**Kick-off: cell imaging multimode microplate reader**

Cell biology labs carry plates between an incubator, a plate reader and a microscope, and the cells suffer each time. They need one benchtop instrument that keeps a plate warm and dark, reads it, and photographs the cells from below. We plan 400 a year.

**Plates.** ANSI/SLAS format, 127.76 x 85.48 mm, 96 wells at 9 mm pitch, up to 22 mm high with lid. Every well must be read and imaged. Fingers or a robot gripper load from straight above, so the whole plate must come out clear of the housing. A hand may press on the front of the ejected holder with 10 N.

**Reading.** Absorbance, fluorescence and luminescence. Any wavelength from 260 to 900 nm in 1 nm steps, with a band of 10 nm or less. Absorbance to 2.5 OD.

**Imaging.** Four colours and transmitted light. Four objectives from 4x to 40x, with room for two more (RMS thread, 45 mm parfocal). C-mount camera. Focus steps of 1 µm or finer. Labs change objectives and filter sets themselves, safely.

**Climate.** Up to 55 °C in a 20 °C room, with lids free of condensation. Our gas controller connects by four hoses of 3 mm bore.

**Installation.** At most 460 wide, 570 deep and 480 mm high, closed; at most 30 kg, for a two-person lift. Our 24 V DC supply gives 160 W. USB to the computer, and serial sockets for a stacker and an optional two-tube injector. Surfaces are wiped with 70% ethanol. It ships by ordinary freight.

**Making.** We are a small instrument maker, cutting and machining metal and assembling by hand. There will be no steel moulds for this product, and one fitter builds each unit with hand tools.

---

**One plate, two stations**

The plate has to travel anyway, because it must come right out of the housing. So I move the plate and keep the optics still. The microscope looks up from below and the reader looks down from above. Side by side across the width, 42 mm apart, they would raise the cross travel for the wells from 63 to 105 mm. In line with the way out, the reader falls inside the travel that the microscope needs already. The carrier gets 329 mm of long travel and 72 mm of cross travel.

Height is the next problem. A standard 180 mm tube lens with its camera takes about 200 mm. Hung straight down under the filter cubes, where about 45 mm is free, it would push the instrument to some 590 mm against the 480 allowed. A mirror turns the light to the rear, and tube and camera lie flat just above the base.

That gives three levels: a base with the microscope, a deck that is the floor of the warm chamber, and a bench on top with the reader. All three are 6.35 mm aluminium plate, about 6.5 kg together. In steel they would weigh 19 kg and take the instrument past 30 kg.

**The stage**

A beam crosses on two profile rails and carries one long rail for the carrier. Lead screws of 8 mm lead drive both. With 10 N on the carrier's front edge, the lever to the front cross rail is 234 mm, so the beam sees 2.3 N m. Net of its holes, the 28.6 x 6.35 mm section carries that at under 20 MPa. The carrier's side bars are weakest at the recess for the lever's nose; one bar taking the whole load there would see 1290 N mm / 30 mm³ = 43 MPa. Aluminium 6061-T6 yields near 276 MPa.

Screws this steep run back when the current is off, which would let the stage slam about in freight. Two red shipping screws lock the carrier and the cube slide, and are stowed behind the side hatch afterwards.

A sprung lever pushes the plate into one corner of the nest, and its tail meets the chamber's front wall on the way out and releases the plate. A sprung flap closes the slot behind the carrier.

**Six objectives under a moving frame**

A straight slider for six objectives 24 mm wide, at 26 mm pitch, sweeps about 284 mm, nearly the whole 300 mm width of the base. A flat turret is more compact. Both fail for the same reason: they keep the idle objectives upright. In focus the 40x tip stands 3.4 mm above the carrier's underside, and idle it would hit the frame at the edge wells. I lean the turret's axis by 20 degrees, so that only the working objective stands upright and the idle ones drop away. A ball detent centres each seat.

The focus lift has 12 mm of travel and works 10 mm up. A 1 mm lead with 200 steps and 16 microsteps gives 0.31 µm; the stage's 8 mm lead would give 2.5 µm. Four filter cubes stand on a tray on a driven slide, with an LED beside each.

**Choosing the wavelength**

Filters cannot give any wavelength in 1 nm steps, so gratings must. With 1200 lines/mm and 21 degrees between the arms, the wavelength is 1639 nm x sin(angle), so 230 to 999 nm takes 8 to 38 degrees. A stepper geared 100:1 moves 0.018 degrees a step, or 0.5 nm. A 1 mm slit at the shorter arm of 94 mm passes up to 833/94 = 8.9 nm.

One grating with stray light of one part in a thousand would read 2.5 OD about 0.12 too low. I put two in series on one shaft, with a prism leading the light from the lower level to the upper. A drum of long-pass filters removes the second order. One such unit serves excitation, one emission. Light guides join them to a read head over the plate, with a 50:50 splitter cube that is changed through a door in the top. A photodiode set in the deck reads absorbance.

**Heat, gas and dark**

Four 24 W foil heaters sit on floor and roof, each with a thermostat. I estimate the loss at 1.85 W/K, so 55 °C in a 20 °C room takes 65 W of the 96 W. The roof runs warmer than the plate to keep lids clear. Foam lags the chamber, and acetal strips 8 mm thick part the roof from the bench. A domed shroud closes the floor over the turret, with one 25 mm hole for the working objective and two of 13 mm for the tips beside it.

**Making 400 a year**

The housings are large, with pockets, finger hollows and curved faces. Bent sheet would need welding and filling, and steel moulds are ruled out. I cast them in polyurethane with 4 mm walls and paint them. That asks for draft from the seam, and for play: castings this size scatter by about 1.5 mm, so the lip at the seam has 1.6 mm and screws place the hood.

Plates and panels are laser-cut, then drilled and tapped. The carrier, cubes and read head are milled 6061, which asks for round inside corners. The turret is turned, its teeth are hobbed and its seats milled. Beams and rail beds are cut from stock bar, so their sections follow bar sizes. Posts, axle and lens tubes are turned, the shroud is spun, and the foam is die-cut. Small hinge and pusher parts are printed in PA12. Rails, motors, lenses, gratings, lamps, detectors, sensors, fans and switches are bought.

**Building it up**

The fitter works upward from the base: camera path, cube slide, focus lift with turret. The deck follows with shroud, stage and walls, then the roof and the bench with the reader. With the carrier run in, the chassis goes into the lower housing. The hood is lowered and screwed down through the open door. Flap, hatch and rear panels come last.

**Check against the brief**

- Size: met. 417 of 460 mm wide, about 511 of 570 deep over the rear bumpers, 436 of 480 high.
- Mass: my tally is about 25 kg; to be weighed.
- Every well: met at both stations, with at least 3 mm of travel left at each end.
- Plate clear of the housing: about 2 mm as drawn. The castings' scatter of 1.5 mm can use up most of that, so it is to be checked on the first housings.
- Lidded plates: met as drawn. The slot passes 24.5 mm above the nest floor, against 22 mm. Scatter can take 1.5 of the 2.5 mm between, so the slot has to be measured on the first housings too.
- 10 N on the holder: met for stress in carrier and beam. The guide blocks' moment rating is to be confirmed.
- Wavelengths, step and band: met by calculation for the gratings; light guides and photomultiplier have to be ordered for 260 to 900 nm. The band is fixed, so it can't be narrowed for sharp peaks.
- 2.5 OD: to be tested.
- Fluorescence and luminescence: both have a light path, but enough signal isn't shown. The splitter halves the light each way, so fluorescence keeps a quarter. Luminescence loses half there and more in the gratings. Dim reporters are to be tested, and their signal worked out before release. If it is too weak, fluorescence needs a dichroic cube and luminescence a path round the gratings.
- Four colours, transmitted light, six objective places, RMS and C-mount: met. So is the 45 mm parfocal length: shoulder at 146, lift 10 and 45 make 201 mm, the height of the wells' floor.
- Focus step: 0.31 µm calculated; repeatability to be tested.
- Changing objectives and filters: a side hatch with a 140 x 110 mm opening, whose switch cuts the LEDs and the drives behind it. Reaching the turret by hand is to be tried. The top door has a switch too, which must also cut the ultraviolet flash lamp; the model doesn't show that yet.
- 55 °C, clear lids and darkness: heater power suffices on the estimate; all three to be tested.
- Gas: the four hoses fit. The shroud's holes leave about 755 mm² open, so the chamber is purged, not sealed, and uses gas all the time. Whether the gas controller can supply that flow is still to be asked.
- Power: met. Heaters 96 W, motors 22 W, lamps and fan 8 W; about 130 W with the boards, of the 160 W supplied.
- USB, stacker and injector: sockets fitted, with a plugged two-hole port in the top.
- Ethanol: paint and anodising to be wipe-tested.
- Freight: carrier and cube slide are locked by the shipping screws, which the user must remove; to be drop-tested.
- Making: met for method. No steel moulds, and hand tools suffice. For 400 a year, the life of the casting moulds and the fitter's hours have yet to be worked out.

design.py (build123d, millimetres) builds the pieces and their assembly, and ends with product, the parts list, where each made piece names the folder of its shop programs. Its other words: bodies: what moves as one, the first standing still; joins: how the copies of a body hold; joints: a tree, each at 0 in the pose drawn; stops: copies that meet at the end of a range; couples: gears, screws, belts and cables; followers: pushed along until they touch; springs: their two ends; order: each copy with the way it comes from, and how far; show: about six seconds of the product at work; yearly: how many are made in a year; spec: the ratings, loads, sizes and flows of such a product; harnesses: wires and cables with their ends, holds and runs, cut to length. Part 1 of 4:

FILE: design.py
import functools
import math
from collections import defaultdict

from build123d import *


# Housing
WALL, BOTTOM, SEAM, TOP, CHEEK_TOP, HALF_W, EDGE_R = 4, 20, 250, 430, 436, 208.5, 9
FIELD_W, FIELD_Z, FIELD_R, BROW_R = 344, 128, 62, 5
# Outlines of the lower and the upper housing, drawn on past the seam: in y, z an arc in front and a line behind; in x, z the flank
CHEEK_LINES = [([(-246.5, 260), (-226, 133), (-193, BOTTOM)], [(228, BOTTOM), (243.5, 260)]),
               ([(-246, 240), (-235, 350), (-208, CHEEK_TOP)], [(234, CHEEK_TOP), (243.5, 240)])]
FIELD_LINES = [([(-236.5, 260), (-219, 133), (-188, BOTTOM)], [(231.8, BOTTOM), (238, 260)]),
               ([(-236, 240), (-225, 350), (-200, TOP)], [(233, TOP), (233.5, 419), (229, 413), (238.5, 240)])]
FLANK_LINES = [[(208.7, 260), (205.5, 195), (198, 138), (185, 85), (181, 0)], [(208.7, 240), (203, 350), (190, 450)]]
BUTTRESS_X, BUTTRESS_Y, BUTTRESS_H, BUTTRESS_LEAN = 201, 5, 240, 6.8
HATCH_W, HATCH_H, HATCH_UP, HATCH_OPENING, LEFT_WIDER = 170, 122, 71, (140, 110), 76  # on the left flank
LIP_T, LIP_H, LIP_PLAY, REBATE_W, REBATE_H = 1.5, 3.5, 1.6, 2, 4
LIP_BACK = REBATE_W - LIP_PLAY - LIP_T  # from the inside of the wall
LUG_T, HOOD_SCREWS, FOOT_HOLE = 5, [(3, -217), (63, -217)], 5.5
PLINTH_X, PLINTH_W, FOOT_H, FOOT_WEB = 121, 56, 10, 5
FEET = [(x, y) for x in (-PLINTH_X, PLINTH_X) for y in (-140, 190)]
POCKET_X, POCKET_Y, POCKET_Z, POCKET_W, POCKET_H = 24, -216, 183, 136, 92
SLOT, GASKET_W = (-37, 84, 178, 222), 8
BUTTON = Plane((147, -224, 213), x_dir=(1, 0, 0), z_dir=(0, -1, 0)).rotated((0, 0, 6)).location
ROCKER = Plane((119, -188, 57), x_dir=(1, 0, 0), z_dir=(0, -1, 0)).location
DOOR_X, DOOR_W, DOOR_Z, DOOR_GAP, DOOR_OPEN, KNUCKLE_R = 33, 152, 289, 0.8, 100, 8.5
HINGE_Y, HINGE_Z = -38, TOP - KNUCKLE_R
GRIP, GRIP_DEPTH = Pos(DOOR_X, -230.5, 317) * Rot(82, 0, 0), 11
PORT, PORT_PITCH = (-76, -125), 26
REAR_X, REAR_Y, STRIP_X, STRIP_Y = -8, 248, 142, 228
BUMPERS = [(REAR_X + s * x, z) for x, z in ((79, 370), (75, 79)) for s in (-1, 1)]
FAN_Z, FAN_T, FAN_PITCH, VENT_PITCH = 312, 25, 82.5, 6.2
GAS_PORTS = [(55, 124), (41, 91), (27, 91), (13, 91)]
STRIP_W, STRIP_H, STRIP_FOOT = 44, 173, 28
DSUB_SHELL, DSUB_WINDOW = (10.7, 27.5), (11.4, 28.8)  # IEC 60807, shell size A
DSUBS, USB, DC_INLET, FAN_SOCKET, CAMERA_SOCKET = [(134, 380), (144, 333)], (133, 295), (138, 268), (22, 123), (-55, 98)
BARB_HEX, BARB_NECKS = 9.525, [(3.3, -15, -13), (4.7, -0.9, 0), (3.3, 8, 10)]
BARB_OUT = [(1.6, 14), (2, 10), (2, 3)]
BARB_IN = [(1.6, -19), (2, -15), (2, -8), (2.4, -8), (3, -7.4), (3, 0)]

# Stock
PLATE, SHEET, STRIP_T, BREAK_T, BOARD_T, SLIT_T, GASKET_T, WASHER_T = 6.35, 1.52, 2.66, 8, 1.6, 0.3, 8, 0.5
FOAM_T, THIN_FOAM_T, VENT_FOAM_T, TRAY_T, SHROUD_T = 8, 4, 6, 3.42, 1.21
BAR_W, BAR_H, POST_D, TUBE_D, TUBE_BORE = 31.75, 22.225, 19.05, 28.575, 15.875

# Carrier: SBS nest for a plate to ANSI/SLAS 1 to 4
NEST_X, NEST_Y, CARRIER_TOP, CARRIER_W, CARRIER_NOSE = 26, -272, 200, 108, 72
NEST_W, NEST_L, NEST_DEPTH, LEAD_IN = 86.2, 128.4, 2.5, 1.4
LEDGE = 3  # bevelled below for the objectives
WELL_PITCH, PLATE_BASE, PLATE_R, NOTCHES_X = 9, (85.48, 127.76), 3, (-45, 45)
A1_MARK, NOSE_GAP = (48, 58), (-51, -35, 55, 76)
FLAP_Y, FLAP_Z, FLAP_W, FLAP_H, FLAP_DOWN, PIN_D = -220, 168, 130, 58, 81, 3
COIL_R, COIL_WIRE, COIL_PITCH, COIL_TURNS, COIL_LEG = 2.1, 0.8, 0.9, 20.25, 16
PUSHER_X, PUSHER_Y, PUSHER_LUG, PUSHER_SPRING_L = 66, -162, 40, 18

# Linear axes: MGN12H guides, NEMA 14 motors
GUIDE_H, CARRIAGE_L, SCREW_X, SCREW_Z, MOTOR_W, MOTOR_PITCH = 13, 45.4, -32, 7, 35, 26
LEAD, FOCUS_LEAD = 8, 1
X_RANGE, Y_RANGE, FOCUS_RANGE = (-16, 56), (-30, 299), (0, 12)
BEAM_X, BEAM_END, BEAM_W, ARM_Y, X_RAIL_Y, X_SCREW_Y = -79, 190, 28.575, -138, 140, -105
BEAM_L, Y_RAIL_L, Y_SCREW_L = BEAM_END - ARM_Y - Y_RANGE[0] + CARRIAGE_L / 2, 378, 393
BED_L, COLUMN_L, COLUMN_W, SLIDE_ARM = 180, 80, 38.1, 18

# Chassis and chamber
BASE_Z, BENCH_Z, CHAMBER_X, CHAMBER_FRONT, CHAMBER_REAR = 28, 232, 148, -200, 224
BASE_TOP, BENCH_TOP, ROOF_Z = BASE_Z + PLATE, BENCH_Z + PLATE, BENCH_Z - BREAK_T - SHEET
CARRIER_Z = CARRIER_TOP - PLATE
BEAM_TOP = CARRIER_Z - GUIDE_H
DECK_TOP = BEAM_TOP - PLATE - GUIDE_H
DECK_Z, WALL_X, WALL_Z = DECK_TOP - PLATE, CHAMBER_X + PLATE / 2, 148
POSTS = [(x, y) for x in (-135, 135) for y in (-115, 170)]
WALL_SCREWS_Y = (-170, 0, 190)
FLOOR_HEATERS_Y, ROOF_HEATERS_Y, HEATER_X, HEATER_LEADS_X = (-115, 115), (-115, 30), 15, 58
FLOOR_LEADS, DECK_BARBS_X, DECK_BARBS_Y, DECK_GROMMETS = [(-78, -100), (-70, 130)], (90, 56, 30, 8), 170, [(112, 156), (-25, 209)]
SHROUD_Y, SHROUD_H, SHROUD_RADII, SHROUD_BEND, TURRET_HOLE_R = 9, 30, (49.5, 55.5, 70), 2, 61
SHROUD_LINE = [(0, 0), (SHROUD_RADII[0], 0), (SHROUD_RADII[1], SHROUD_H), (SHROUD_RADII[2], SHROUD_H)]
IDLE_HOLE_D, IDLE_HOLE_UP = 13, 33  # centred over the point so far up an idle objective
STAGE_LOCK, SLIDE_LOCK, DOOR_SWITCH = (-45, 30), (-84, -28), (-25, 304)
TIE_POST, TIE_POST_H = (118, -76), 25

# Optics
OPTICS_X, IMAGER_Y, READER_Y, SHOULDER_Z = 46, -26, -68, 146
TILT, OBJECTIVE_R, OBJECTIVE_H, TURRET_TEETH, PINION_TEETH, MODULE, TURRET_GAP = 20, 30, 12, 96, 24, 1, 2.5
GEAR_CENTRES, BACKLASH = MODULE * (TURRET_TEETH + PINION_TEETH) / 2, 0.05
BEARINGS_Z, BEARING_W, WAVE_H, AXLE_SEAT = (0, 12), 5, 1, [(3.7, 16.8), (4, 16.5), (4, 0), (5, 0)]
AXLE_STUD = [(2.4, -8.5), (3, -7.9), (3, -TURRET_GAP), (5, -TURRET_GAP)]
AXLE_NECK, INDEX_R = (4.7, -TURRET_GAP - 0.9, -TURRET_GAP), 36
DOWEL_PITCH, DOWEL_PILOT, DOWEL_FIT, DOWEL_SLOT_L = 38, 2.8, 3.02, 4.5
DETENT_R, DETENT_ANGLE, DETENT_BALL, DETENT_SEAT = 43, 15, 3.5, 2
CUBE, CUBE_L, CUBE_PITCH, PRISM, LENS_D, LENS_SEAT = BAR_W, 40, 34, 20, 18, 18.256
CUBES_X = [CUBE_PITCH * (k - 1.5) for k in range(4)]
SLIDE_RANGE, SLIDE_Y = (0, 3 * CUBE_PITCH), IMAGER_Y - 55
LED_BAR, LED_BOARD = (4 * CUBE_PITCH, 12.7, 31.75), (4 * CUBE_PITCH, 24)
TRAY_STUD, TRAY_SCREW, TRAY_GRIP, SLIDE_ENDS = (74, 0), (-82, 30), (-106, 0), (-92, 80)
PRISM_POCKET, BAY_POCKET = (PRISM + 0.2, PRISM + 0.2, 5), (CUBE_L + 0.3, CUBE + 0.3, 6.5)
LENS_TUBE_L, BARREL_L, BARREL_THREAD, SPIGOT, RING_ROOM, RELIEF, NECK = 154, 56, 22, 6, 4, 0.9, 1.3
HEAD, HEAD_FRONT, HEAD_FLOOR, BAY_KEY, BAY_LEAD_IN = (57.15, 40, 50.8), -15.5, 9, (15, 11), 1
TIP_HOLES = [(OPTICS_X - 3 * WELL_PITCH, READER_Y + s * WELL_PITCH) for s in (-1, 1)]
MONO_X, MONO_Y, MONO_W, MONO_H, MONO_FRONT, SLITS_Z = (-105, 0), 150, 80, 88, -98, (21, 54)
GRATING_X, MID_SLIT_X, PORCH_OFF = -16, 20, 7
BEAM_ANGLE = math.degrees(math.atan2(MID_SLIT_X - GRATING_X, -MONO_FRONT - WALL))
PORCH = Pos(MID_SLIT_X, MONO_FRONT + WALL) * Rot(0, 0, BEAM_ANGLE) * Pos(0, -PORCH_OFF)  # square to the beam from the first grating
C_MOUNT, BEARING_SEAT, GRATING_T = (25.4, 0.794, 4), 16.02, 6
HOLDER, GRATING = (25.4, 19.05, 9, 80), 20  # bar, then the heights of its foot and top
GRATING_SEATS = [(HOLDER[2] - 2, SLITS_Z[0] + GRATING / 2), (SLITS_Z[1] - GRATING / 2, SLITS_Z[1] + GRATING / 2 + 0.5)]
DRUM, DRUM_Y = (22.225, 44, 80), -76  # across flats, then the heights of its foot and top
MONO_REAR, MONO_FEET_Y, MONO_SENSOR_Z, SENSOR_BOSS, SLIT_PLATE_W, RETURN_PRISM = 28, (-75, 0), 15, 12, 60, 25
BOARD_W, BOARD_L, SPACER_H = 100, {"Motion board": 170, "Reader board": 204}, 8

LOW = (Align.CENTER, Align.CENTER, Align.MIN)
HIGH = (Align.CENTER, Align.CENTER, Align.MAX)
CUT = Mode.SUBTRACT
UP, DOWN, LEFT, RIGHT, FORE, AFT = Rot(0, 0, 0), Rot(180, 0, 0), Rot(0, -90, 0), Rot(0, 90, 0), Rot(90, 0, 0), Rot(-90, 0, 0)
PITCH, CLEARANCE = {3: 0.5, 4: 0.7, 6: 1}, {3: 3.4, 4: 4.5}


# ---------------------------------------------------------------- layout: where each copy stands, and the holes that this asks for

PLACES, HOLES = defaultdict(list), defaultdict(list)


def front(y):
    """The upright plane at y: its sketches are in x and z, and it faces the user."""
    return Plane.XZ.offset(-y)


def spot(place, x=0, y=0, z=0):
    return [round(v, 3) for v in (place * Pos(x, y, z)).position]


def way(place, x=0, y=0, z=1):
    return [round(v, 6) for v in (place * Pos(x, y, z)).position - place.position]


def square(place, pitch):
    return [place * Pos(x * pitch / 2, y * pitch / 2) for x in (-1, 1) for y in (-1, 1)]


def put_all(piece, places):
    """Places copies of a piece, and gives their names."""
    first = len(PLACES[piece]) + 1
    PLACES[piece] += places
    return [f"{piece}-{first + k}" for k in range(len(places))]


def put(piece, place):
    return put_all(piece, [place])[0]


def at(copy):
    piece, _, number = copy.rpartition("-")
    return PLACES[piece][int(number) - 1]


def hole(copy, place, d, depth, **finish):
    """Notes a hole that goes down from a place of the product into the piece of that copy."""
    local = at(copy).inverse() * place
    entry = {"at": spot(local), "along": way(local, z=-1), "d": d, "depth": round(depth, 2), **finish}
    holes = HOLES[copy.rpartition("-")[0]]
    if entry not in holes:
        holes.append(entry)


def tapped(copy, place, d, depth, pitch=None):
    pitch = pitch or PITCH[d]
    hole(copy, place, round(d - pitch, 1), depth + 3 * pitch, tap=d, tap_depth=round(depth, 2), pitch=pitch)


def screws(d, length, places, through, into=None, grip=PLATE, kind="Button screw", washer=0):
    """Screws with their clearance holes, and with their threads in the piece that they go into."""
    for place in places:
        for copy in through:
            hole(copy, place, CLEARANCE[d], grip)
        if into:
            tapped(into, place * Pos(0, 0, -grip), d, length - grip - washer + 2 * PITCH[d])
    return put_all(f"{kind} M{d}x{length}", [place * Pos(0, 0, washer) for place in places])


def inserts(copy, places):
    """Self-tapping inserts, M4 in 6.5 x 8."""
    for place in places:
        hole(copy, place * Pos(0, 0, 0.1), 5.9, 9)
    return put_all("Insert", places)


def cut_holes(piece):
    """Cuts the noted holes into the part that is being built."""
    drills = []
    for h in HOLES[piece]:
        plane = Plane(h["at"], z_dir=h["along"])
        drills.append(Solid.make_cylinder(h.get("ream", h["d"]) / 2, h["depth"], plane))
        if "tap" in h:
            drills.append(Solid.make_cylinder(h["tap"] / 2, h["tap_depth"], plane))
    add(drills, mode=CUT)


def guide(name, frame, length, start, bed, rider):
    """A rail that runs from 2 short of the frame's origin toward -y, and its carriage at y = start."""
    rail = put(f"{name} rail", frame * Pos(0, -2 - length / 2))
    carriage = put(f"{name} carriage", frame * Pos(0, start))
    seats = [at(rail) * Pos(0, 25 * (k - (length // 25 - 1) / 2), 3.5) for k in range(0, length // 25, 2)]
    pattern = square(at(carriage) * Pos(0, 0, GUIDE_H + PLATE), 20)  # MGN12H: M3, 3.5 deep
    return {"frame": frame, "bed": bed, "rail": rail, "carriage": carriage,
            "rail screws": screws(3, 8, seats, [], bed, 3.5, "Cap screw"),
            "washers": put_all("Washer M3", pattern), "rider screws": screws(3, 10, pattern, [rider], carriage, washer=WASHER_T)}


def drive(axis, name, travel, rider, nut="Drive nut", plate="Motor plate", steady=None, wall=None, motor_at=None, nut_at=None):
    """Adds motor, lead screw, nut and end stops to a guide. The motor sits on a wall, or on a plate at the bed's end."""
    frame, bed, carriage = axis["frame"], axis["bed"], at(axis["carriage"])
    if not wall:
        wall = axis["plate"] = put(plate, frame * Pos(0, PLATE) * FORE)
        axis["plate screws"] = screws(3, 12, [frame * Pos(x, PLATE, -PLATE / 2) * AFT for x in (-10, 5)], [wall], bed)
        motor_at, nut_at = frame * Pos(SCREW_X, PLATE, SCREW_Z) * FORE, carriage * Pos(SCREW_X, 0, SCREW_Z)
    motor, nut = put(f"{name} motor", motor_at), put(nut, nut_at)
    hole(wall, motor_at * Pos(0, 0, PLATE), 22.3, PLATE)
    seats = [carriage * Pos(10, end + side * (CARRIAGE_L / 2 + 2)) for end, side in zip(travel, (-1, 1)) if side > 0 or not steady]
    for place in seats:
        hole(bed, place, 3.8, 8, ream=3.98)
    pins = put_all("Stop pin", [p * Pos(0, 0, -6) for p in seats])
    axis["rider screws"] += screws(3, 16, [nut_at * Pos(x, 0, GUIDE_H + PLATE - SCREW_Z) for x in (-10, 10)], [rider], nut)
    return {**axis, "travel": travel, "motor": motor, "nut": nut, "spindle": put(f"{name} lead screw", motor_at),
            "motor screws": screws(3, 10, square(motor_at * Pos(0, 0, PLATE), MOTOR_PITCH), [wall], motor),
            "pins": pins, "stops": [steady, *pins] if steady else pins}


def sensor(place, seat, reach, depth=8, piece="Home sensor"):
    """A barrel, M8x1, with its face at a place, and its lock nut on the seat so far behind."""
    tapped(seat, place * Pos(0, 0, reach), 8, depth, 1)
    return put(piece, place), put("Sensor nut", place * Pos(0, 0, reach))


def stepper(place, mount, grip, length, washer=0, piece="Stepper"):
    motor, pattern = put(piece, place), square(place * Pos(0, 0, grip), MOTOR_PITCH)
    hole(mount, place * Pos(0, 0, grip), 22.3, grip)
    return {"motor": motor, "shaft": put(f"{piece} shaft", place), "washers": put_all("Washer M3", pattern if washer else []),
            "screws": screws(3, length, pattern, [mount], motor, grip, washer=washer)}


def set_screw(copy, shaft, reach):
    """A set screw on the flat of a motor's shaft, from the -y side."""
    tapped(copy, shaft * Pos(0, -reach) * FORE, 3, reach - 1.5)
    return put("Set screw", shaft * Pos(0, -6) * FORE)


def cube(piece, place, prism, *windows):
    """A cube with its beam splitter; the exciting light comes in at -y, the emitted light leaves below."""
    body, ports = put(piece, place), [place * Pos(0, -CUBE_L / 2, CUBE / 2) * FORE, place * DOWN]
    for port, depth in zip(ports, (11, 7)):
        hole(body, port, 16, depth)
        hole(body, port, LENS_SEAT, 3)
    return {"body": body, "prism": put(prism, place * Pos(0, 0, CUBE / 2)),
            "filters": [put(name, port) for name, port in zip(windows, ports)]}


def cube_screws(body, into, length, sunk):
    seats = [at(body) * Pos(x, 15.5, CUBE) for x in (-11, 11)]
    for seat in seats:
        hole(body, seat, 6, sunk)
    return screws(3, length, [seat * Pos(0, 0, -sunk) for seat in seats], [body], into, CUBE - sunk, "Cap screw")


def board(piece, place, floor):
    copy = put(piece, place * Pos(0, 0, SPACER_H))
    posts = [at(copy) * Pos(x * (BOARD_W / 2 - 5), y * (BOARD_L[piece] / 2 - 5)) for x in (-1, 1) for y in (-1, 0, 1)]
    return {"board": copy, "spacers": screws(3, 5, [p * Pos(0, 0, -SPACER_H) for p in posts], [], floor, 0, "Spacer"),
            "screws": screws(3, 6, [p * Pos(0, 0, BOARD_T) for p in posts], [copy], None, BOARD_T)}


def monochromator(x, unit, length):
    """Two gratings on one shaft; a prism leads from the lower deck to the upper. Lamp or detector faces the lower slit."""
    place = Pos(x, MONO_Y, BENCH_TOP)
    axis, wall, drum_axis = place * Pos(GRATING_X, 0), place * Pos(0, MONO_FRONT), place * Pos(GRATING_X, DRUM_Y) * Rot(0, 0, 180)
    case, holder, drum = put("Monochromator case", place), put("Grating holder", axis), put("Filter drum", drum_axis)
    # Geared 100 to 1, a full step is 0.5 nm; a steel pin faces the home sensor at zero order
    motor = stepper(axis * Pos(0, 0, MONO_H) * Rot(0, 180, 0), case, WALL, 8, WASHER_T, "Geared stepper")
    back = axis * Pos(0, HOLDER[1] - GRATING_T, MONO_SENSOR_Z) * AFT
    hole(holder, back, 3.8, 8.5, ream=3.98)
    for hub, depth in ((holder, 16), (drum, 23)):
        hole(hub, at(hub) * Pos(0, 0, HOLDER[-1]), 4.8, depth, ream=5.02)
    # Order sorting: an open bore to 380 nm, a long-pass filter to 700, another to 1000; between them the drum is a shutter
    ports = [drum_axis * Rot(0, 0, angle) * Pos(0, -DRUM[0] / 2, SLITS_Z[1]) * FORE for angle in (0, 120, 240)]
    for port in ports:
        hole(drum, port * Pos(0, 0, 0.1), 9, DRUM[0] + 1)
    # The fibre's end is the last slit: its socket is slid in a wide hole until both stages agree, then cemented
    for z in SLITS_Z:
        hole(case, wall * Pos(GRATING_X, 0, z) * FORE, 11, WALL)
    unit = put(unit, wall * Pos(GRATING_X, 0))
    feet = [place * Pos(s * (MONO_W / 2 + 6), y, WALL) for s in (-1, 1) for y in MONO_FEET_Y]
    return {**motor, "case": case, "holder": holder, "unit": unit, "drum": drum,
            "drum drive": stepper(drum_axis * Pos(0, 0, MONO_H) * Rot(0, 180, 0), case, WALL, 8, WASHER_T),
            "filters": [put(f"Order filter {edge}", port) for edge, port in zip((360, 600), ports[1:])],
            "set screw": set_screw(holder, axis * Pos(0, 0, 73), GRATING_T), "drum screw": set_screw(drum, drum_axis * Pos(0, 0, 73), DRUM[0] / 2),
            "flag": put("Flag pin", back * Pos(0, 0, -6.5)), "sensor": sensor(axis * Pos(0, MONO_REAR - 8.5, MONO_SENSOR_Z) * AFT, case, 8.5 + SENSOR_BOSS, SENSOR_BOSS + 6.5),
            "gratings": [put(f"{nth} grating", axis * Pos(0, 0, z) * FORE) for nth, z in zip(("First", "Second"), SLITS_Z)],
            "slits": put("Slit plate", wall * Pos(0, WALL + SLIT_T) * FORE),
            "prism": put("Return prism", place * PORCH * Pos(0, 0, sum(SLITS_Z) / 2)),
            "baffle": put("Baffle", place * Pos(0, 0, 38 - SHEET)),
            "socket": put("Fibre socket", wall * Pos(GRATING_X, 0, SLITS_Z[1]) * FORE),
            "foot washers": put_all("Washer M3", feet),
            "feet": screws(3, 10, feet, [case], bench, WALL, washer=WASHER_T)
            + screws(3, 10, [at(unit) * Pos(s * 8, -length - 5, WALL) for s in (-1, 1)], [unit], bench, WALL)}


# Chassis and chamber
base, deck, bench = put("Base", Pos(0, 0, BASE_Z)), put("Deck", Pos(0, 0, DECK_Z)), put("Bench", Pos(0, 0, BENCH_Z))
posts = put_all("Post", [Pos(x, y, BASE_TOP) for x, y in POSTS])
base_screws = screws(4, 16, [Pos(x, y, BASE_Z) * DOWN for x, y in POSTS], [base])
deck_screws = screws(4, 16, [Pos(x, y, DECK_TOP) for x, y in POSTS], [deck])
left_wall = put("Left wall", Plane.YZ.offset(-CHAMBER_X - PLATE).location)
right_wall = put("Right wall", Plane.YZ.offset(CHAMBER_X).location)
front_wall, rear_wall = put("Front wall", front(CHAMBER_FRONT).location), put("Rear wall", front(CHAMBER_REAR + SHEET).location)
roof, gasket = put("Roof", Pos(0, 0, ROOF_Z)), put("Slot gasket", front(CHAMBER_FRONT - SHEET).location)
wall_screws, front_screws, rear_screws, bench_screws, breaks = [], [], [], [], []
for s, side_wall in ((-1, left_wall), (1, right_wall)):
    breaks.append(put("Thermal break", Pos(s * WALL_X, 0, ROOF_Z + SHEET)))
    wall_screws.append(screws(3, 12, [Pos(s * (CHAMBER_X + PLATE), y, DECK_Z + PLATE / 2) * Rot(0, 90 * s, 0) for y in WALL_SCREWS_Y], [side_wall], deck))
    front_screws += screws(3, 8, [Pos(s * WALL_X, CHAMBER_FRONT - SHEET, z) * FORE for z in (160, 205)], [front_wall], side_wall, SHEET)
    rear_screws += screws(3, 8, [Pos(s * WALL_X, CHAMBER_REAR + SHEET, z) * AFT for z in (160, 205)], [rear_wall], side_wall, SHEET)
    bench_screws += screws(3, 25, [Pos(s * WALL_X, y, BENCH_TOP) for y in WALL_SCREWS_Y], [bench, breaks[-1], roof], side_wall, BENCH_TOP - ROOF_Z)
floor_heaters = put_all("Heater", [Pos(HEATER_X, y, DECK_Z) * DOWN for y in FLOOR_HEATERS_Y])
roof_heaters = put_all("Heater", [Pos(HEATER_X, y, ROOF_Z + SHEET) for y in ROOF_HEATERS_Y])
heater_grommets = put_all("Large grommet", [Pos(HEATER_LEADS_X, y, BENCH_TOP) for y in ROOF_HEATERS_Y])
for ring in heater_grommets:
    hole(bench, at(ring), 19, PLATE)
mixer = put("Mixing fan", Pos(110, 100, DECK_TOP))
mixer_screws = screws(3, 16, [at(mixer) * Pos(s * 16, s * 16, 10) for s in (-1, 1)], [mixer], deck, 10)
grommets = put_all("Grommet", [Pos(x, y, DECK_TOP) for x, y in DECK_GROMMETS])
for ring in grommets:
    hole(deck, at(ring), 8, PLATE)
deck_barbs = put_all("Gas barb", [Pos(x, DECK_BARBS_Y, DECK_Z) * DOWN for x in DECK_BARBS_X])
for barb in deck_barbs:
    tapped(deck, at(barb), 6, 8)
shroud = put("Shroud", Pos(OPTICS_X, SHROUD_Y, DECK_TOP + SHROUD_H) * DOWN)
hole(shroud, Pos(OPTICS_X, IMAGER_Y, DECK_TOP + SHROUD_H + SHROUD_T), 25, SHROUD_T)
shroud_screws = screws(3, 6, [Pos(OPTICS_X, SHROUD_Y, DECK_TOP + SHROUD_T) * p for p in PolarLocations(TURRET_HOLE_R + 4.5, 6)], [shroud], deck, SHROUD_T)
lagging = {host: put(f"{side} lagging", place) for side, host, place in (
    ("Floor", deck, at(deck) * Pos(0, 0, -FOAM_T)), ("Roof", roof, at(roof) * Pos(0, 0, SHEET)),
    ("Left", left_wall, at(left_wall) * Pos(0, 0, -FOAM_T)), ("Right", right_wall, at(right_wall) * Pos(0, 0, PLATE)),
    ("Front", front_wall, at(front_wall) * Pos(0, 0, SHEET)), ("Rear", rear_wall, at(rear_wall) * Pos(0, 0, -THIN_FOAM_T)))}
# Plugs stand where the tips of the injector, an option, reach into the chamber
tip_plugs = put_all("Blanking plug", [Pos(x, y, BENCH_TOP) for x, y in TIP_HOLES])
for plug in tip_plugs:
    hole(bench, at(plug), 8, PLATE)
    hole(roof, at(plug) * Pos(0, 0, -PLATE - BREAK_T), 8, SHEET)

# Stage: the beam crosses on two rails and carries the rail of the carrier
Y_FRAME = Pos(BEAM_X, BEAM_END, BEAM_TOP)
beam, carrier = put("Beam", Y_FRAME * Pos(0, 0, -PLATE)), put("Carrier", Pos(NEST_X, NEST_Y, CARRIER_Z))
x_front, x_rear = (guide("X", Pos(BEAM_X - 44.5, y, DECK_TOP) * Rot(0, 0, 90), 125, -44.5, deck, beam) for y in (-X_RAIL_Y, X_RAIL_Y))
x_axis = drive(x_front, "X", (-X_RANGE[1], -X_RANGE[0]), beam, wall=left_wall,
               motor_at=Pos(-CHAMBER_X - PLATE, X_SCREW_Y, DECK_TOP + SCREW_Z) * RIGHT,
               nut_at=Pos(BEAM_X - 10, X_SCREW_Y, DECK_TOP + SCREW_Z) * Rot(0, 0, 90))
steady = put("Screw steady", Y_FRAME * Pos(0, -BEAM_L) * FORE)
steady_screws = screws(3, 12, [at(steady) * Pos(x, -PLATE / 2, PLATE) for x in (-9, 9)], [steady], beam)
steady_bush = put("Bush", at(steady) * Pos(SCREW_X, SCREW_Z, PLATE))
hole(steady, at(steady_bush), 9.7, 8, ream=9.98)
y_axis = drive(guide("Y", Y_FRAME, Y_RAIL_L, ARM_Y - BEAM_END, beam, carrier), "Y", Y_RANGE, carrier, steady=steady)
# One sensor sees the Y motor 1.5 before the end stop, the other the carrier's arm as this passes under it
x_face = BEAM_X + SCREW_X - MOTOR_W / 2 + X_RANGE[0] - 0.5
x_sensor = sensor(Pos(x_face, BEAM_END + 19, BEAM_TOP + SCREW_Z) * LEFT, left_wall, x_face + CHAMBER_X + PLATE)
y_sensor = sensor(Pos(54, ARM_Y + Y_RANGE[1] + 11, CARRIER_TOP + 1), bench, BENCH_TOP - CARRIER_TOP - 1, piece="Long home sensor")
hole(roof, at(y_sensor[1]) * Pos(0, 0, -PLATE - BREAK_T), 9, SHEET)
microplate = put("Microplate", Pos(NEST_X + (NEST_W - PLATE_BASE[0]) / 2, NEST_Y - (NEST_L - PLATE_BASE[1]) / 2, CARRIER_TOP - NEST_DEPTH))
PUSHER = Pos(PUSHER_X, PUSHER_Y, CARRIER_TOP)
pusher, pivot = put("Pusher", PUSHER), put("Shoulder screw", PUSHER)
pusher_spring = put("Pusher spring", PUSHER * Pos(-PUSHER_LUG, 2, -2.4) * AFT)
tapped(carrier, PUSHER, 3, 7.5)

# Microscope: turret and focus lift
TURRET = Pos(OPTICS_X, IMAGER_Y, SHOULDER_Z) * Rot(-TILT, 0, 0) * Pos(0, OBJECTIVE_R, -OBJECTIVE_H)
NOSES = [TURRET * Rot(0, 0, 60 * k) * Pos(0, -OBJECTIVE_R, OBJECTIVE_H) * Rot(TILT, 0, 0) for k in range(6)]
LIFT_X = OPTICS_X + 55
turret, turret_plate = put("Turret", TURRET), put("Turret plate", TURRET * Pos(0, 0, -TURRET_GAP - PLATE))
for nose in NOSES:
    hole(turret, nose * Pos(0, 0, 1.5), 25, 1.5)
    tapped(turret, nose * Pos(0, 0, 1.5), 20.32, 20, 0.706)  # RMS nosepiece
# The longest objective stands between the two empty seats
objectives = [put(f"Objective {power}x", NOSES[k]) for power, k in ((4, 0), (10, 1), (20, 2), (40, 4))]
# When a seat beside it works, its tip rises into a hole of the shroud
for nose in (NOSES[1], NOSES[-1]):
    hole(shroud, Pos(*spot(nose, z=IDLE_HOLE_UP)[:2], DECK_TOP + SHROUD_H + SHROUD_T), IDLE_HOLE_D, SHROUD_T)
# The head of a steel screw passes a sensor once a turn
index_flag = put("Button screw M3x6", TURRET * Rot(0, 0, 60) * Pos(INDEX_R, 0) * DOWN)
index_sensor = sensor(TURRET * Rot(0, 0, 50) * Pos(INDEX_R, 0, -TURRET_GAP) * DOWN, turret_plate, PLATE, piece="Index sensor")
tapped(turret, at(index_flag), 3, 13)
# A sprung ball falls into one of six seats and centres the objective within the play of the gears
DETENTS = [TURRET * Rot(0, 0, DETENT_ANGLE + 60 * k) * Pos(DETENT_R, 0) * DOWN for k in range(6)]
for seat in DETENTS:
    hole(turret, seat, DETENT_SEAT, 2)
plunger, ball = put("Detent plunger", DETENTS[0] * Pos(0, 0, 0.6)), put("Detent ball", DETENTS[0] * Pos(0, 0, math.sqrt(DETENT_BALL ** 2 - DETENT_SEAT ** 2) / 2))
tapped(turret_plate, DETENTS[0] * Pos(0, 0, TURRET_GAP + PLATE), 6, 8)
axle = put("Turret axle", TURRET)
tapped(turret_plate, TURRET * Pos(0, 0, -TURRET_GAP), 6, 8)
inner_rings, outer_rings = (put_all(f"Bearing {ring} ring", [TURRET * Pos(0, 0, z) for z in BEARINGS_Z]) for ring in ("inner", "outer"))
# The inner rings are clamped over a spacer; a wave washer under the upper outer ring takes out the play before that is bonded
AXLE_TOP, bearing_spacer = at(inner_rings[1]) * Pos(0, 0, BEARING_W), put("Bearing spacer", TURRET * Pos(0, 0, BEARING_W))
preload, axle_washer, axle_screw = put("Wave washer", at(outer_rings[1])), put("Washer M4", AXLE_TOP), put("Button screw M4x6", AXLE_TOP * Pos(0, 0, 0.8))
turret_drive = stepper(at(turret_plate) * Pos(0, GEAR_CENTRES) * Rot(0, 0, 180), turret_plate, PLATE, 10)
pinion = put("Pinion", TURRET * Pos(0, GEAR_CENTRES) * Rot(0, 0, 180 / PINION_TEETH))
pinion_screw = set_screw(pinion, TURRET * Pos(0, GEAR_CENTRES, 8.5) * Rot(0, 0, 180), 7)
lift = put("Lift plate", Pos(0, IMAGER_Y) * Plane.YZ.offset(LIFT_X).location)
BUTT = at(turret_plate) * Pos(LIFT_X - OPTICS_X, 32, PLATE / 2) * RIGHT
lift_screws = screws(3, 12, [BUTT * Pos(0, y, PLATE) for y in (-11, 0, 11)], [lift], turret_plate)
dowels = put_all("Dowel", [BUTT * Pos(0, s * DOWEL_PITCH / 2, -6) for s in (-1, 1)])
for dowel, finish in zip(dowels, ({"ream": DOWEL_FIT}, {})):
    hole(turret_plate, at(dowel) * Pos(0, 0, 6), DOWEL_PILOT, 8, ream=2.98)
    hole(lift, at(dowel) * Pos(0, 0, 6 + PLATE), DOWEL_PILOT, 8, **finish)
FOCUS_FRAME = Plane((LIFT_X + PLATE + GUIDE_H, IMAGER_Y + 115, BASE_TOP + COLUMN_L), x_dir=(0, -1, 0), z_dir=(-1, 0, 0)).location
column = put("Focus column", FOCUS_FRAME)
column_screws = screws(4, 16, [FOCUS_FRAME * Pos(x, -COLUMN_L - PLATE, -15) * FORE for x in (-9, 9)], [base], column)
focus_axis = drive(guide("Focus", FOCUS_FRAME, 75, -46, column, lift), "Focus", FOCUS_RANGE, lift, "Focus nut")
# The steel of the guide block comes over this sensor in the last 2 mm of the way down
focus_sensor = sensor(at(focus_axis["carriage"]) * Pos(11, -14, 2) * DOWN, column, BAR_H + 2, BAR_H + 2)

# Microscope: cube slide, fold mirror and camera
SLIDE = Pos(OPTICS_X - CUBES_X[0], IMAGER_Y, BASE_TOP + BAR_H + GUIDE_H + PLATE)
SLIDE_FRAME = Pos(-45, SLIDE_Y, BASE_TOP + BAR_H) * Rot(0, 0, 90)
bed, slide = put("Slide bed", SLIDE_FRAME), put("Cube slide", SLIDE * Pos(0, 0, -PLATE))
bed_screws = screws(4, 16, [SLIDE_FRAME * Pos(0, y, -BAR_H - PLATE) * DOWN for y in (-35, -145)], [base], bed)
slide_axis = drive(guide("Slide", SLIDE_FRAME, 175, SLIDE_FRAME.position.X - SLIDE.position.X, bed, slide), "Slide", SLIDE_RANGE, slide, plate="Slide motor plate")
slide_face = SLIDE.position.X - SLIDE_RANGE[1] - SLIDE_ARM - 0.5
slide_sensor = sensor(Pos(slide_face, SLIDE_Y, BASE_TOP + BAR_H + 17.5) * LEFT, slide_axis["plate"], slide_face - SLIDE_FRAME.position.X + PLATE)
# The cubes stand on a tray that is drawn out through the side hatch; its two forks go under a stud and a thumb screw
tray, tray_stud = put("Cube tray", SLIDE), put("Shoulder screw", SLIDE * Pos(*TRAY_STUD))
tray_screw = put("Thumb screw", SLIDE * Pos(*TRAY_SCREW, TRAY_T))
tapped(slide, at(tray_stud), 3, 7.5)
tapped(slide, SLIDE * Pos(*TRAY_SCREW), 4, 8)
cubes = [cube("Filter cube", SLIDE * Pos(x, 0, TRAY_T), "Dichroic prism", "Excitation filter", "Emission filter") for x in CUBES_X]
tray_screws = [screw for c in cubes for screw in cube_screws(c["body"], tray, 30, 4.5)]
led_bar = put("LED bar", SLIDE * Pos(0, -(CUBE_L + LED_BAR[1]) / 2 - 0.5))
slide_screws = screws(3, 40, [at(led_bar) * Pos(x, 0, LED_BAR[2]) for x in (-CUBE_PITCH, CUBE_PITCH)], [led_bar], slide, LED_BAR[2], "Cap screw")
collectors = put_all("Collector lens", [at(led_bar) * Pos(x, LED_BAR[1] / 2, TRAY_T + CUBE / 2) * AFT for x in CUBES_X])
for lens in collectors:
    hole(led_bar, at(lens), 14, LED_BAR[1])
    hole(led_bar, at(lens), LENS_SEAT, 4)
led_board = put("LED board", at(led_bar) * Pos(0, -LED_BAR[1] / 2 - BOARD_T, TRAY_T + CUBE / 2) * AFT)
led_screws = screws(3, 6, [at(led_board) * Pos(x, y) * DOWN for x, y in ((-63, 6), (63, 6))], [led_board], led_bar, BOARD_T)
mirror_block = put("Mirror block", Pos(OPTICS_X, IMAGER_Y, BASE_TOP) * Rot(0, 0, 180))
mirror_screws, fold_mirror = cube_screws(mirror_block, base, 35, 3.5), put("Fold mirror", Pos(OPTICS_X, IMAGER_Y, BASE_TOP + CUBE / 2))
tube_ring = put("Lock ring", at(fold_mirror) * Pos(0, CUBE_L / 2) * AFT)
lens_tube = put("Lens tube", at(tube_ring) * Pos(0, 0, RING_ROOM))
tapped(mirror_block, at(tube_ring), BARREL_THREAD, 8, 1)
tube_lens, camera = put("Tube lens", at(tube_ring) * Pos(0, 0, -SPIGOT) * DOWN), put("Camera", at(lens_tube) * Pos(0, 0, LENS_TUBE_L))

# Shipping locks, drawn stowed behind the side hatch with their tips on the floor: one goes up through the deck into the carrier's arm,
# the other down through the slide, at its left end, into the base
shipping_screws = put_all("Shipping screw", [Pos(-135, y, BOTTOM + WALL) for y in (88, 118)])
for screw in shipping_screws:
    tapped(base, at(screw) * Pos(0, 0, BASE_TOP - BOTTOM - WALL), 6, 8)
tapped(deck, Pos(*STAGE_LOCK, DECK_Z) * DOWN, 6, 8)
hole(carrier, Pos(STAGE_LOCK[0], ARM_Y, CARRIER_TOP), 6.6, PLATE + 0.4)
tapped(slide, SLIDE * Pos(*SLIDE_LOCK), 6, 8)
hole(base, Pos(*spot(SLIDE * Pos(-SLIDE_RANGE[1], 0), *SLIDE_LOCK)[:2], BASE_TOP), 6.6, PLATE)

# Reader and brightfield lamp
barrels = put_all("Lens barrel", [Pos(OPTICS_X, y, BENCH_TOP) for y in (READER_Y, IMAGER_Y)])
condensers = put_all("Condenser lens", [at(b) * Pos(0, 0, -SPIGOT) * DOWN for b in barrels])
for b in barrels:
    tapped(bench, at(b), BARREL_THREAD, 8, 1)
    hole(roof, at(b) * Pos(0, 0, -PLATE - BREAK_T), 16, SHEET)
lamp, head = put("Brightfield lamp", at(barrels[1]) * Pos(0, 0, BARREL_L)), put("Read head", at(barrels[0]) * Pos(0, 0, BARREL_L + RING_ROOM))
head_ring = put("Lock ring", at(head) * DOWN)
BAY = at(head) * Pos(0, 0, HEAD_FLOOR + CUBE / 2)
tapped(head, at(head) * DOWN, BARREL_THREAD, HEAD_FLOOR + 2.5, 1)
collimators = put_all("Fibre collimator", [BAY * Pos(-HEAD[0] / 2, 0) * LEFT, at(head) * Pos(0, 0, HEAD[2])])
# The half of each flash that goes straight through the cube falls on the reference diode
reference = put("Reference diode", BAY * Pos(HEAD[0] / 2, 0) * RIGHT)
for c in (*collimators, reference):
    tapped(head, at(c), 12, 12.5, 1)
# This cube passes the whole range of the monochromators; the filter and bottom-reading modules are options, not fitted
reader = cube("Reader cube", BAY * Rot(0, 0, -90) * Rot(0, 180, 0) * Pos(0, 0, -CUBE / 2), "Beam splitter", "Silica window", "Silica window")
hole(reader["body"], BAY * Pos(CUBE_L / 2, 0) * RIGHT, 10, 11)
cube_cover = put("Cube cover", BAY * Pos(0, -CUBE / 2) * FORE)
knob = put("Cube knob", at(cube_cover) * Pos(0, 0, SHEET))
hole(cube_cover, at(knob), CLEARANCE[4], SHEET)
tapped(reader["body"], at(cube_cover), 4, 7)
# A pin in one corner of the bay keeps a cube that is upside down 8 mm out
KEY = BAY * Pos(BAY_KEY[0], CUBE / 2, BAY_KEY[1]) * AFT
key = put("Stop pin", KEY * Pos(0, 0, -8))
hole(head, KEY * Pos(0, 0, HEAD_FRONT + HEAD[1] - CUBE / 2), 3.8, 10, ream=3.98)
hole(reader["body"], KEY, 5, 8.5)
magnets = put_all("Magnet", [BAY * Pos(0, CUBE / 2) * turn for turn in (AFT, FORE)])
for magnet, seat in zip(magnets, (head, reader["body"])):
    hole(seat, at(magnet) * DOWN, 6.1, 3)
photodiode = put("Photodiode", Pos(OPTICS_X, READER_Y, DECK_Z) * DOWN)
tapped(deck, at(photodiode), 12, 8, 1)
tie_post = put("Tie post", Pos(*TIE_POST, DECK_Z) * DOWN * Rot(0, 0, 90))
tapped(deck, at(tie_post), 4, 8)
monos = [monochromator(MONO_X[0], "Flash lamp", 98), monochromator(MONO_X[1], "Photomultiplier", 50)]
motion_board, reader_board = board("Motion board", Pos(-62, 110, BASE_TOP), base), board("Reader board", Pos(120, 60, BENCH_TOP), bench)

# Housings, door and flap
upper, lower, door = (put(piece, Pos()) for piece in ("Upper housing", "Lower housing", "Door"))
# The hood lifts off after two screws behind the door and the two upper bumpers are undone
hood_screws = screws(4, 12, [Pos(x, y, SEAM + LUG_T) for x, y in HOOD_SCREWS], [upper], None, LUG_T)
hood_inserts = inserts(lower, [Pos(x, y, SEAM) for x, y in HOOD_SCREWS])
HINGES = [Pos(DOOR_X, HINGE_Y, HINGE_Z) * Rot(0, 0, a) * Pos(DOOR_W / 2, 0) for a in (0, 180)]
leaves, cartridges = put_all("Hinge leaf", HINGES), put_all("Hinge barrel", HINGES)
HINGE_EYES = [hinge * Pos(12, y, -4) for hinge in HINGES for y in (-12, 12)]
hinge_screws, hinge_inserts = [], inserts(upper, [eye * DOWN for eye in HINGE_EYES])
for leaf, eyes in zip(leaves, (HINGE_EYES[:2], HINGE_EYES[2:])):
    hole(door, at(leaf) * RIGHT, 8.2, 20)
    hinge_screws += screws(4, 8, [eye * Pos(0, 0, -3) * DOWN for eye in eyes], [leaf], None, 3)
port = put("Injector port", Pos(*PORT, TOP - 1.5))
for s in (-1, 1):
    hole(upper, at(port) * Pos(s * PORT_PITCH / 2, 0), 12.4, WALL)
port_plugs = put_all("Blanking plug", [at(port) * Pos(s * PORT_PITCH / 2, 0, -8) * DOWN for s in (-1, 1)])
# Objectives and imaging cubes are changed through a hatch in the left buttress
HATCH = Plane((-BUTTRESS_X, BUTTRESS_Y, BOTTOM), x_dir=(0, -1, 0), z_dir=(-BUTTRESS_H, 0, -BUTTRESS_LEAN)).location * Pos(0, HATCH_UP, -SHEET)
HATCH_RIM = (HATCH_W + HATCH_OPENING[0]) / 4
hatch, hatch_eyes = put("Side hatch", HATCH), [HATCH * Pos(s * HATCH_RIM, y) for s in (-1, 1) for y in (-50, 50)]
hatch_screws, hatch_inserts = screws(4, 8, [eye * Pos(0, 0, SHEET) for eye in hatch_eyes], [hatch], None, SHEET), inserts(lower, hatch_eyes)
# Interlocks: a magnet in the door and one on the hatch each hold a reed switch shut
door_magnet, hatch_magnet = put("Magnet", Pos(DOOR_SWITCH[0], -215, DOOR_SWITCH[1]) * FORE), put("Long magnet", HATCH * Pos(-HATCH_RIM, 38) * DOWN)
hole(door, at(door_magnet) * DOWN, 6.2, 3)
hole(lower, at(hatch_magnet) * DOWN * Pos(0, 0, 0.1), 8, 7)
door_switch = put("Reed switch", Pos(DOOR_SWITCH[0], CHAMBER_FRONT - 9, DOOR_SWITCH[1]) * AFT)
door_nuts = put_all("Sensor nut", [at(front_wall) * Pos(*DOOR_SWITCH, SHEET), at(front_wall) * Pos(*DOOR_SWITCH) * DOWN])
hole(front_wall, at(door_nuts[0]), 8.3, SHEET)
HATCH_SWITCH = spot(at(hatch_magnet))[1:]
hatch_switch = sensor(Pos(-CHAMBER_X - 40, *HATCH_SWITCH) * RIGHT, left_wall, 40, piece="Reed switch")
feet = put_all("Foot", [Pos(x, y, FOOT_H) * DOWN for x, y in FEET])
foot_screws = screws(4, 30, [at(f) * Pos(0, 0, FOOT_WEB) for f in feet], [], base, BASE_Z - FOOT_H + FOOT_WEB)
# Wide holes under the feet take up the casting's shrinkage against the base
for f in feet:
    hole(lower, at(f), FOOT_HOLE, BASE_Z - FOOT_H)
FLAP, FLAP_SCREWS = Pos(POCKET_X, FLAP_Y, FLAP_Z), [(-54, -16), (54, -16)]
flap, flap_hinge, flap_pin, flap_spring = put("Flap", FLAP * FORE), put("Flap hinge", FLAP), put("Flap pin", FLAP * RIGHT), put("Flap spring", FLAP)
flap_screws = screws(4, 10, [FLAP * Pos(x, 0, z) * FORE for x, z in FLAP_SCREWS], [flap_hinge], None, 4)
flap_inserts = inserts(lower, [at(screw) * Pos(0, 0, -4) for screw in flap_screws])
button, button_cap, button_nut = put("Eject button", BUTTON), put("Eject cap", BUTTON), put("Panel nut", BUTTON * Pos(0, 0, -WALL) * DOWN)
hole(lower, BUTTON * Pos(0, 0, 1), 16.2, WALL + 2)
rocker, paddle = put("Power switch", ROCKER), put("Power rocker", ROCKER)

# Rear panels
rear_frame = put("Rear frame", front(REAR_Y).location)
bumpers = put_all("Bumper", [Pos(x, REAR_Y, z) * AFT for x, z in BUMPERS])
bumper_screws = screws(4, 16, [at(b) * Pos(0, 0, FOOT_WEB) for b in bumpers], [rear_frame], None, FOOT_WEB + PLATE)
rear_inserts = [inserts(half, [at(b) * Pos(0, 0, -PLATE) for b in pair]) for half, pair in ((upper, bumpers[:2]), (lower, bumpers[2:]))]
fan_panel, camera_panel = (put(piece, front(REAR_Y + SHEET).location) for piece in ("Fan panel", "Camera panel"))
vent_pads = [put(piece, front(REAR_Y).location) for piece in ("Vent pad", "Small vent pad")]
fan = put("Fan", Pos(REAR_X, REAR_Y, FAN_Z) * AFT)
fan_screws = screws(4, 35, square(at(fan) * Pos(0, 0, SHEET), FAN_PITCH), [fan_panel, fan], None, SHEET + FAN_T)
fan_nuts = put_all("Nut M4", square(at(fan) * Pos(0, 0, -FAN_T) * DOWN, FAN_PITCH))
panel_screws = screws(4, 8, [Pos(REAR_X + s * x, REAR_Y + SHEET, z) * AFT for x, z in ((FAN_PITCH / 2, 370), (83, 270), (79, 151)) for s in (-1, 1)], [fan_panel], rear_frame, SHEET)
panel_screws += screws(3, 6, [Pos(x, REAR_Y + SHEET, z) * AFT for x in (-72, -8) for z in (101, 133)], [camera_panel], rear_frame, SHEET)
camera_socket = put("Camera socket", Pos(CAMERA_SOCKET[0], REAR_Y, CAMERA_SOCKET[1]) * AFT)
socket_screws = screws(3, 6, [at(camera_socket) * Pos(0, y, SHEET) for y in (-12, 12)], [camera_panel], camera_socket, SHEET)
gas_panel = put("Gas panel", front(REAR_Y - PLATE).location)
gas_screws = screws(3, 6, [at(gas_panel) * Pos(x, z, SHEET) for x, z in ((8, 74), (48, 74), (40, 142))], [gas_panel], rear_frame, SHEET)
panel_barbs = put_all("Gas barb", [Pos(x, REAR_Y - PLATE, z) * AFT for x, z in GAS_PORTS])
barb_nuts = put_all("Barb nut", [at(b) * Pos(0, 0, -SHEET) * DOWN for b in panel_barbs])
for barb in panel_barbs:
    hole(gas_panel, at(barb), 6.4, SHEET)
strip = put("Connector strip", Pos(STRIP_X, STRIP_Y, BENCH_TOP) * FORE)
strip_screws = screws(4, 8, [Pos(STRIP_X + x, STRIP_Y - 20, BENCH_TOP + STRIP_T) for x in (-16, 16)], [strip], bench, STRIP_T)
fuse = put("Fuse holder", Pos(100, 180, BENCH_TOP))
fuse_screws = screws(3, 8, [at(fuse) * Pos(0, y, 3) for y in (-11, 11)], [fuse], bench, 3)
sockets, socket_nuts = [], []
for (x, z), y, panel, t in ((DC_INLET, STRIP_Y, strip, STRIP_T), (FAN_SOCKET, REAR_Y - PLATE, gas_panel, SHEET)):
    hole(panel, Pos(x, y, z) * AFT, 16.4, t)
    sockets.append(put("Round socket", Pos(x, y - t, z) * AFT))
    socket_nuts.append(put("Panel nut", Pos(x, y, z) * AFT))
dsubs = [put(piece, Pos(x, STRIP_Y, z) * AFT) for piece, (x, z) in zip(("Injector socket", "Stacker socket"), DSUBS)]
jack_posts = [post for d in dsubs for post in screws(3, 5, [at(d) * Pos(0, y, 1) for y in (-16.66, 16.66)], [d], strip, 1, "Jack post")]
usb = put("USB socket", Pos(USB[0], STRIP_Y - STRIP_T, USB[1]) * AFT)
usb_screws = screws(3, 6, [Pos(USB[0], STRIP_Y, z) * AFT for z in (307, 354)], [strip], usb, STRIP_T)


# ---------------------------------------------------------------- housing

def block(x0, x1, y0, y1, z0, z1, mode=Mode.ADD):
    with Locations((min(x0, x1), y0, z0)):
        Box(abs(x1 - x0), y1 - y0, z1 - z0, align=Align.MIN, mode=mode)


def rect(x0, x1, y0, y1, r=0, mode=Mode.ADD):
    with Locations(((x0 + x1) / 2, (y0 + y1) / 2)):
        RectangleRounded(x1 - x0, y1 - y0, r, mode=mode) if r else Rectangle(x1 - x0, y1 - y0, mode=mode)


def corner(sketch, u, v):
    return sketch.vertices().sort_by_distance((u, v))[0]


@functools.cache
def side_view(inset, upper, field=False):
    """The outline of the cheeks, or of the sunk field between them, across the whole width."""
    nose, tail = (FIELD_LINES if field else CHEEK_LINES)[upper]
    with BuildPart() as part:
        with BuildSketch(Plane.YZ) as sketch:
            with BuildLine():
                ThreePointArc(*nose)
                Polyline(nose[-1], *tail, nose[0])
            make_face()
            if upper:
                fillet(corner(sketch, *nose[-1]), 32 if field else 37)
                fillet(corner(sketch, *tail[0]), 7 if field else 12)
            if inset:
                offset(amount=-inset, kind=Kind.INTERSECTION)
        extrude(amount=220, both=True)
    return part.part


def field_outline(grow, foot=FIELD_Z):
    """The sunk field: U-shaped in front, on over the top and down the back."""
    with BuildPart() as part:
        for radius, depth in ((FIELD_R, 540), (8, 100)):
            with BuildSketch(front(270)):
                rect(-FIELD_W / 2 - grow, FIELD_W / 2 + grow, foot - grow, 560, radius + grow)
            extrude(amount=depth)
    return part.part


@functools.cache
def barrel(inset, upper):
    """The body of one housing: cheeks with rounded edges, and the field between them."""
    with BuildPart() as part:
        with BuildSketch(Plane.XZ) as sketch:
            with BuildLine():
                flank = FLANK_LINES[upper]
                ThreePointArc(*flank[:3])
                Polyline(*flank[2:], (0, flank[-1][1]))
                Line((0, flank[0][1]), flank[0])
                mirror(about=Plane.YZ)
            make_face()
            if not upper:
                fillet([v for v in sketch.vertices() if 80 < v.Y < 140], 150)
            if inset:
                offset(amount=-inset, kind=Kind.INTERSECTION)
        extrude(amount=260, both=True)
        add(side_view(inset, upper), mode=Mode.INTERSECT)
        flanks = [e for e in part.edges() if abs(e.center().X) > 150]
        fillet([e for e in flanks if e.bounding_box().size.Z > 1 or e.center().Z > 400], EDGE_R - inset)
        if inset:
            add(field_outline(inset, -FIELD_R) - side_view(inset, upper, True), mode=CUT)
        else:
            add(field_outline(0), mode=CUT)
            brow = [e for e in part.edges() if abs(e.center().X) < FIELD_W / 2 + 1 and e.center().Z > FIELD_Z - 1]
            fillet([e for e in brow if e.bounding_box().size.Y < 300 or e.center().Z > 400], BROW_R)
            add(side_view(0, upper, True) & field_outline(BROW_R + 0.5))
    return part.part


def rear_outline(grow):
    """The rear frame, widest at the seam."""
    with BuildSketch() as sketch:
        half = [(88, 65), (96, SEAM), (92, 384)]
        Polygon(*[(REAR_X + x, z) for x, z in half], *[(REAR_X - x, z) for x, z in half[::-1]], align=None)
        fillet([v for v in sketch.vertices() if abs(v.Y - SEAM) > 1], 13)
        if grow:
            offset(amount=grow, kind=Kind.INTERSECTION)
    return sketch.sketch

def strip_outline(grow):
    """The window of the connector strip."""
    with BuildSketch() as sketch:
        Polygon((STRIP_X - 20, 241), (STRIP_X + 20, 241), (STRIP_X + 18, 410), (STRIP_X - 18, 410), align=None)
        fillet(sketch.vertices(), 5)
        if grow:
            offset(amount=grow)
    return sketch.sketch


def door_outline(grow, y1=HINGE_Y):
    """All that lies within the door's edges, as far back as y1."""
    with BuildPart() as part:
        with BuildSketch(front(y1)):
            rect(DOOR_X - DOOR_W / 2 - grow, DOOR_X + DOOR_W / 2 + grow, DOOR_Z - grow, 480, 12 + grow)
        extrude(amount=230)
    return part.part


def buttresses(inset):
    """The flanks stand out between the lifting hollows."""
    with BuildPart() as part:
        for side in (-1, 1):
            for z, x, w in ((BOTTOM + inset, BUTTRESS_X, 112), (BOTTOM + BUTTRESS_H, BUTTRESS_X + BUTTRESS_LEAN, 170)):
                with BuildSketch(Plane.XY.offset(z)) as sketch:
                    with Locations((side * (x - inset - 20), BUTTRESS_Y)):
                        Trapezoid(w + 46 - inset + (LEFT_WIDER if side < 0 else 0), 40, 60, rotation=-90 * side)
                    fillet(sketch.vertices(), 10 - inset)
            loft()
    return part.part


def room(upper):
    """The inside of one housing. Pads run on to its floor or roof, so that the core draws out."""
    with BuildPart() as part:
        add(barrel(WALL, upper))
        if upper:
            block(-FIELD_W / 2 - WALL, FIELD_W / 2 + WALL, 224, 260, 412, CHEEK_TOP, CUT)
            block(STRIP_X - STRIP_W / 2 - 1, STRIP_X + STRIP_W / 2 + 1, 200, STRIP_Y + 0.5, SEAM - 5, BENCH_TOP + STRIP_H + 2)
            # A lug backs the top of the connector strip against the push of a plug
            block(STRIP_X - 15, STRIP_X + 15, 216, STRIP_Y - STRIP_T - 0.6, BENCH_TOP + STRIP_H - 9, CHEEK_TOP, CUT)
        else:
            add(buttresses(WALL))
            # The wall thickens toward the seam and carries the lip
            extrude(lip_outline(LIP_BACK - 0.1), SEAM, dir=(0, 0, 1), both=True, mode=Mode.INTERSECT)
            block(-HALF_W, 11 - BUTTRESS_X, BUTTRESS_Y - HATCH_W / 2, BUTTRESS_Y + HATCH_W / 2, 0, BOTTOM + HATCH_UP + HATCH_H / 2 + WALL, CUT)
            block(SLOT[0] - 13, SLOT[1] + 13, -260, POCKET_Y + WALL, 0, POCKET_Z + POCKET_H / 2 + 2 * WALL, CUT)
            # The gasket's seat, with a ramp that presses the foam in as the housing goes on
            seat = CHAMBER_FRONT - SHEET - 0.7 * GASKET_T
            with BuildSketch(Plane.YZ.offset(SLOT[0] - WALL)):
                Polygon((POCKET_Y, 0), (seat, 0), (seat, SLOT[3] + WALL), (POCKET_Y, SLOT[3] + WALL + 20), align=None)
            extrude(amount=SLOT[1] - SLOT[0] + 2 * WALL, mode=CUT)
            for x, y in HOOD_SCREWS:
                block(x - 8, x + 8, -260, y + 6.5, 0, SEAM + 5, CUT)
            for place, width in ((BUTTON * Pos(-35, 18, -WALL), 104), (ROCKER * Pos(0, 18, -WALL / 2), 44)):
                with Locations(place):
                    Box(width, 200, 40, align=(Align.CENTER, Align.MAX, Align.MIN), mode=CUT)
    return part.part


def shell(upper):
    """The wall of one housing, with its half of the raised rims and the openings at the rear."""
    with BuildPart() as part:
        add(barrel(0, upper))
        if not upper:
            add(buttresses(0))
        for outline, y, grow in ((rear_outline, REAR_Y, 11), (strip_outline, REAR_Y - 4, 8)):
            with BuildSketch(front(y)):
                add(outline(grow))
            extrude(amount=28, taper=-12)
        add(room(upper), mode=CUT)
        for outline, grow, depth in ((rear_outline, 0.5, PLATE), (rear_outline, -3, 30), (strip_outline, 0, 30)):
            with BuildSketch(front(REAR_Y)):
                add(outline(grow))
            extrude(amount=depth, mode=CUT)
        with BuildSketch(front(REAR_Y - PLATE)):
            with Locations(*[(x + math.copysign(11, x), z + math.copysign(11, z - SEAM)) for x, z in BUMPERS]):
                RectangleRounded(40, 40, 6)
            add(rear_outline(2), mode=Mode.INTERSECT)
        extrude(amount=10)
        split(bisect_by=Plane.XY.offset(SEAM), keep=Keep.TOP if upper else Keep.BOTTOM)
    return part.part
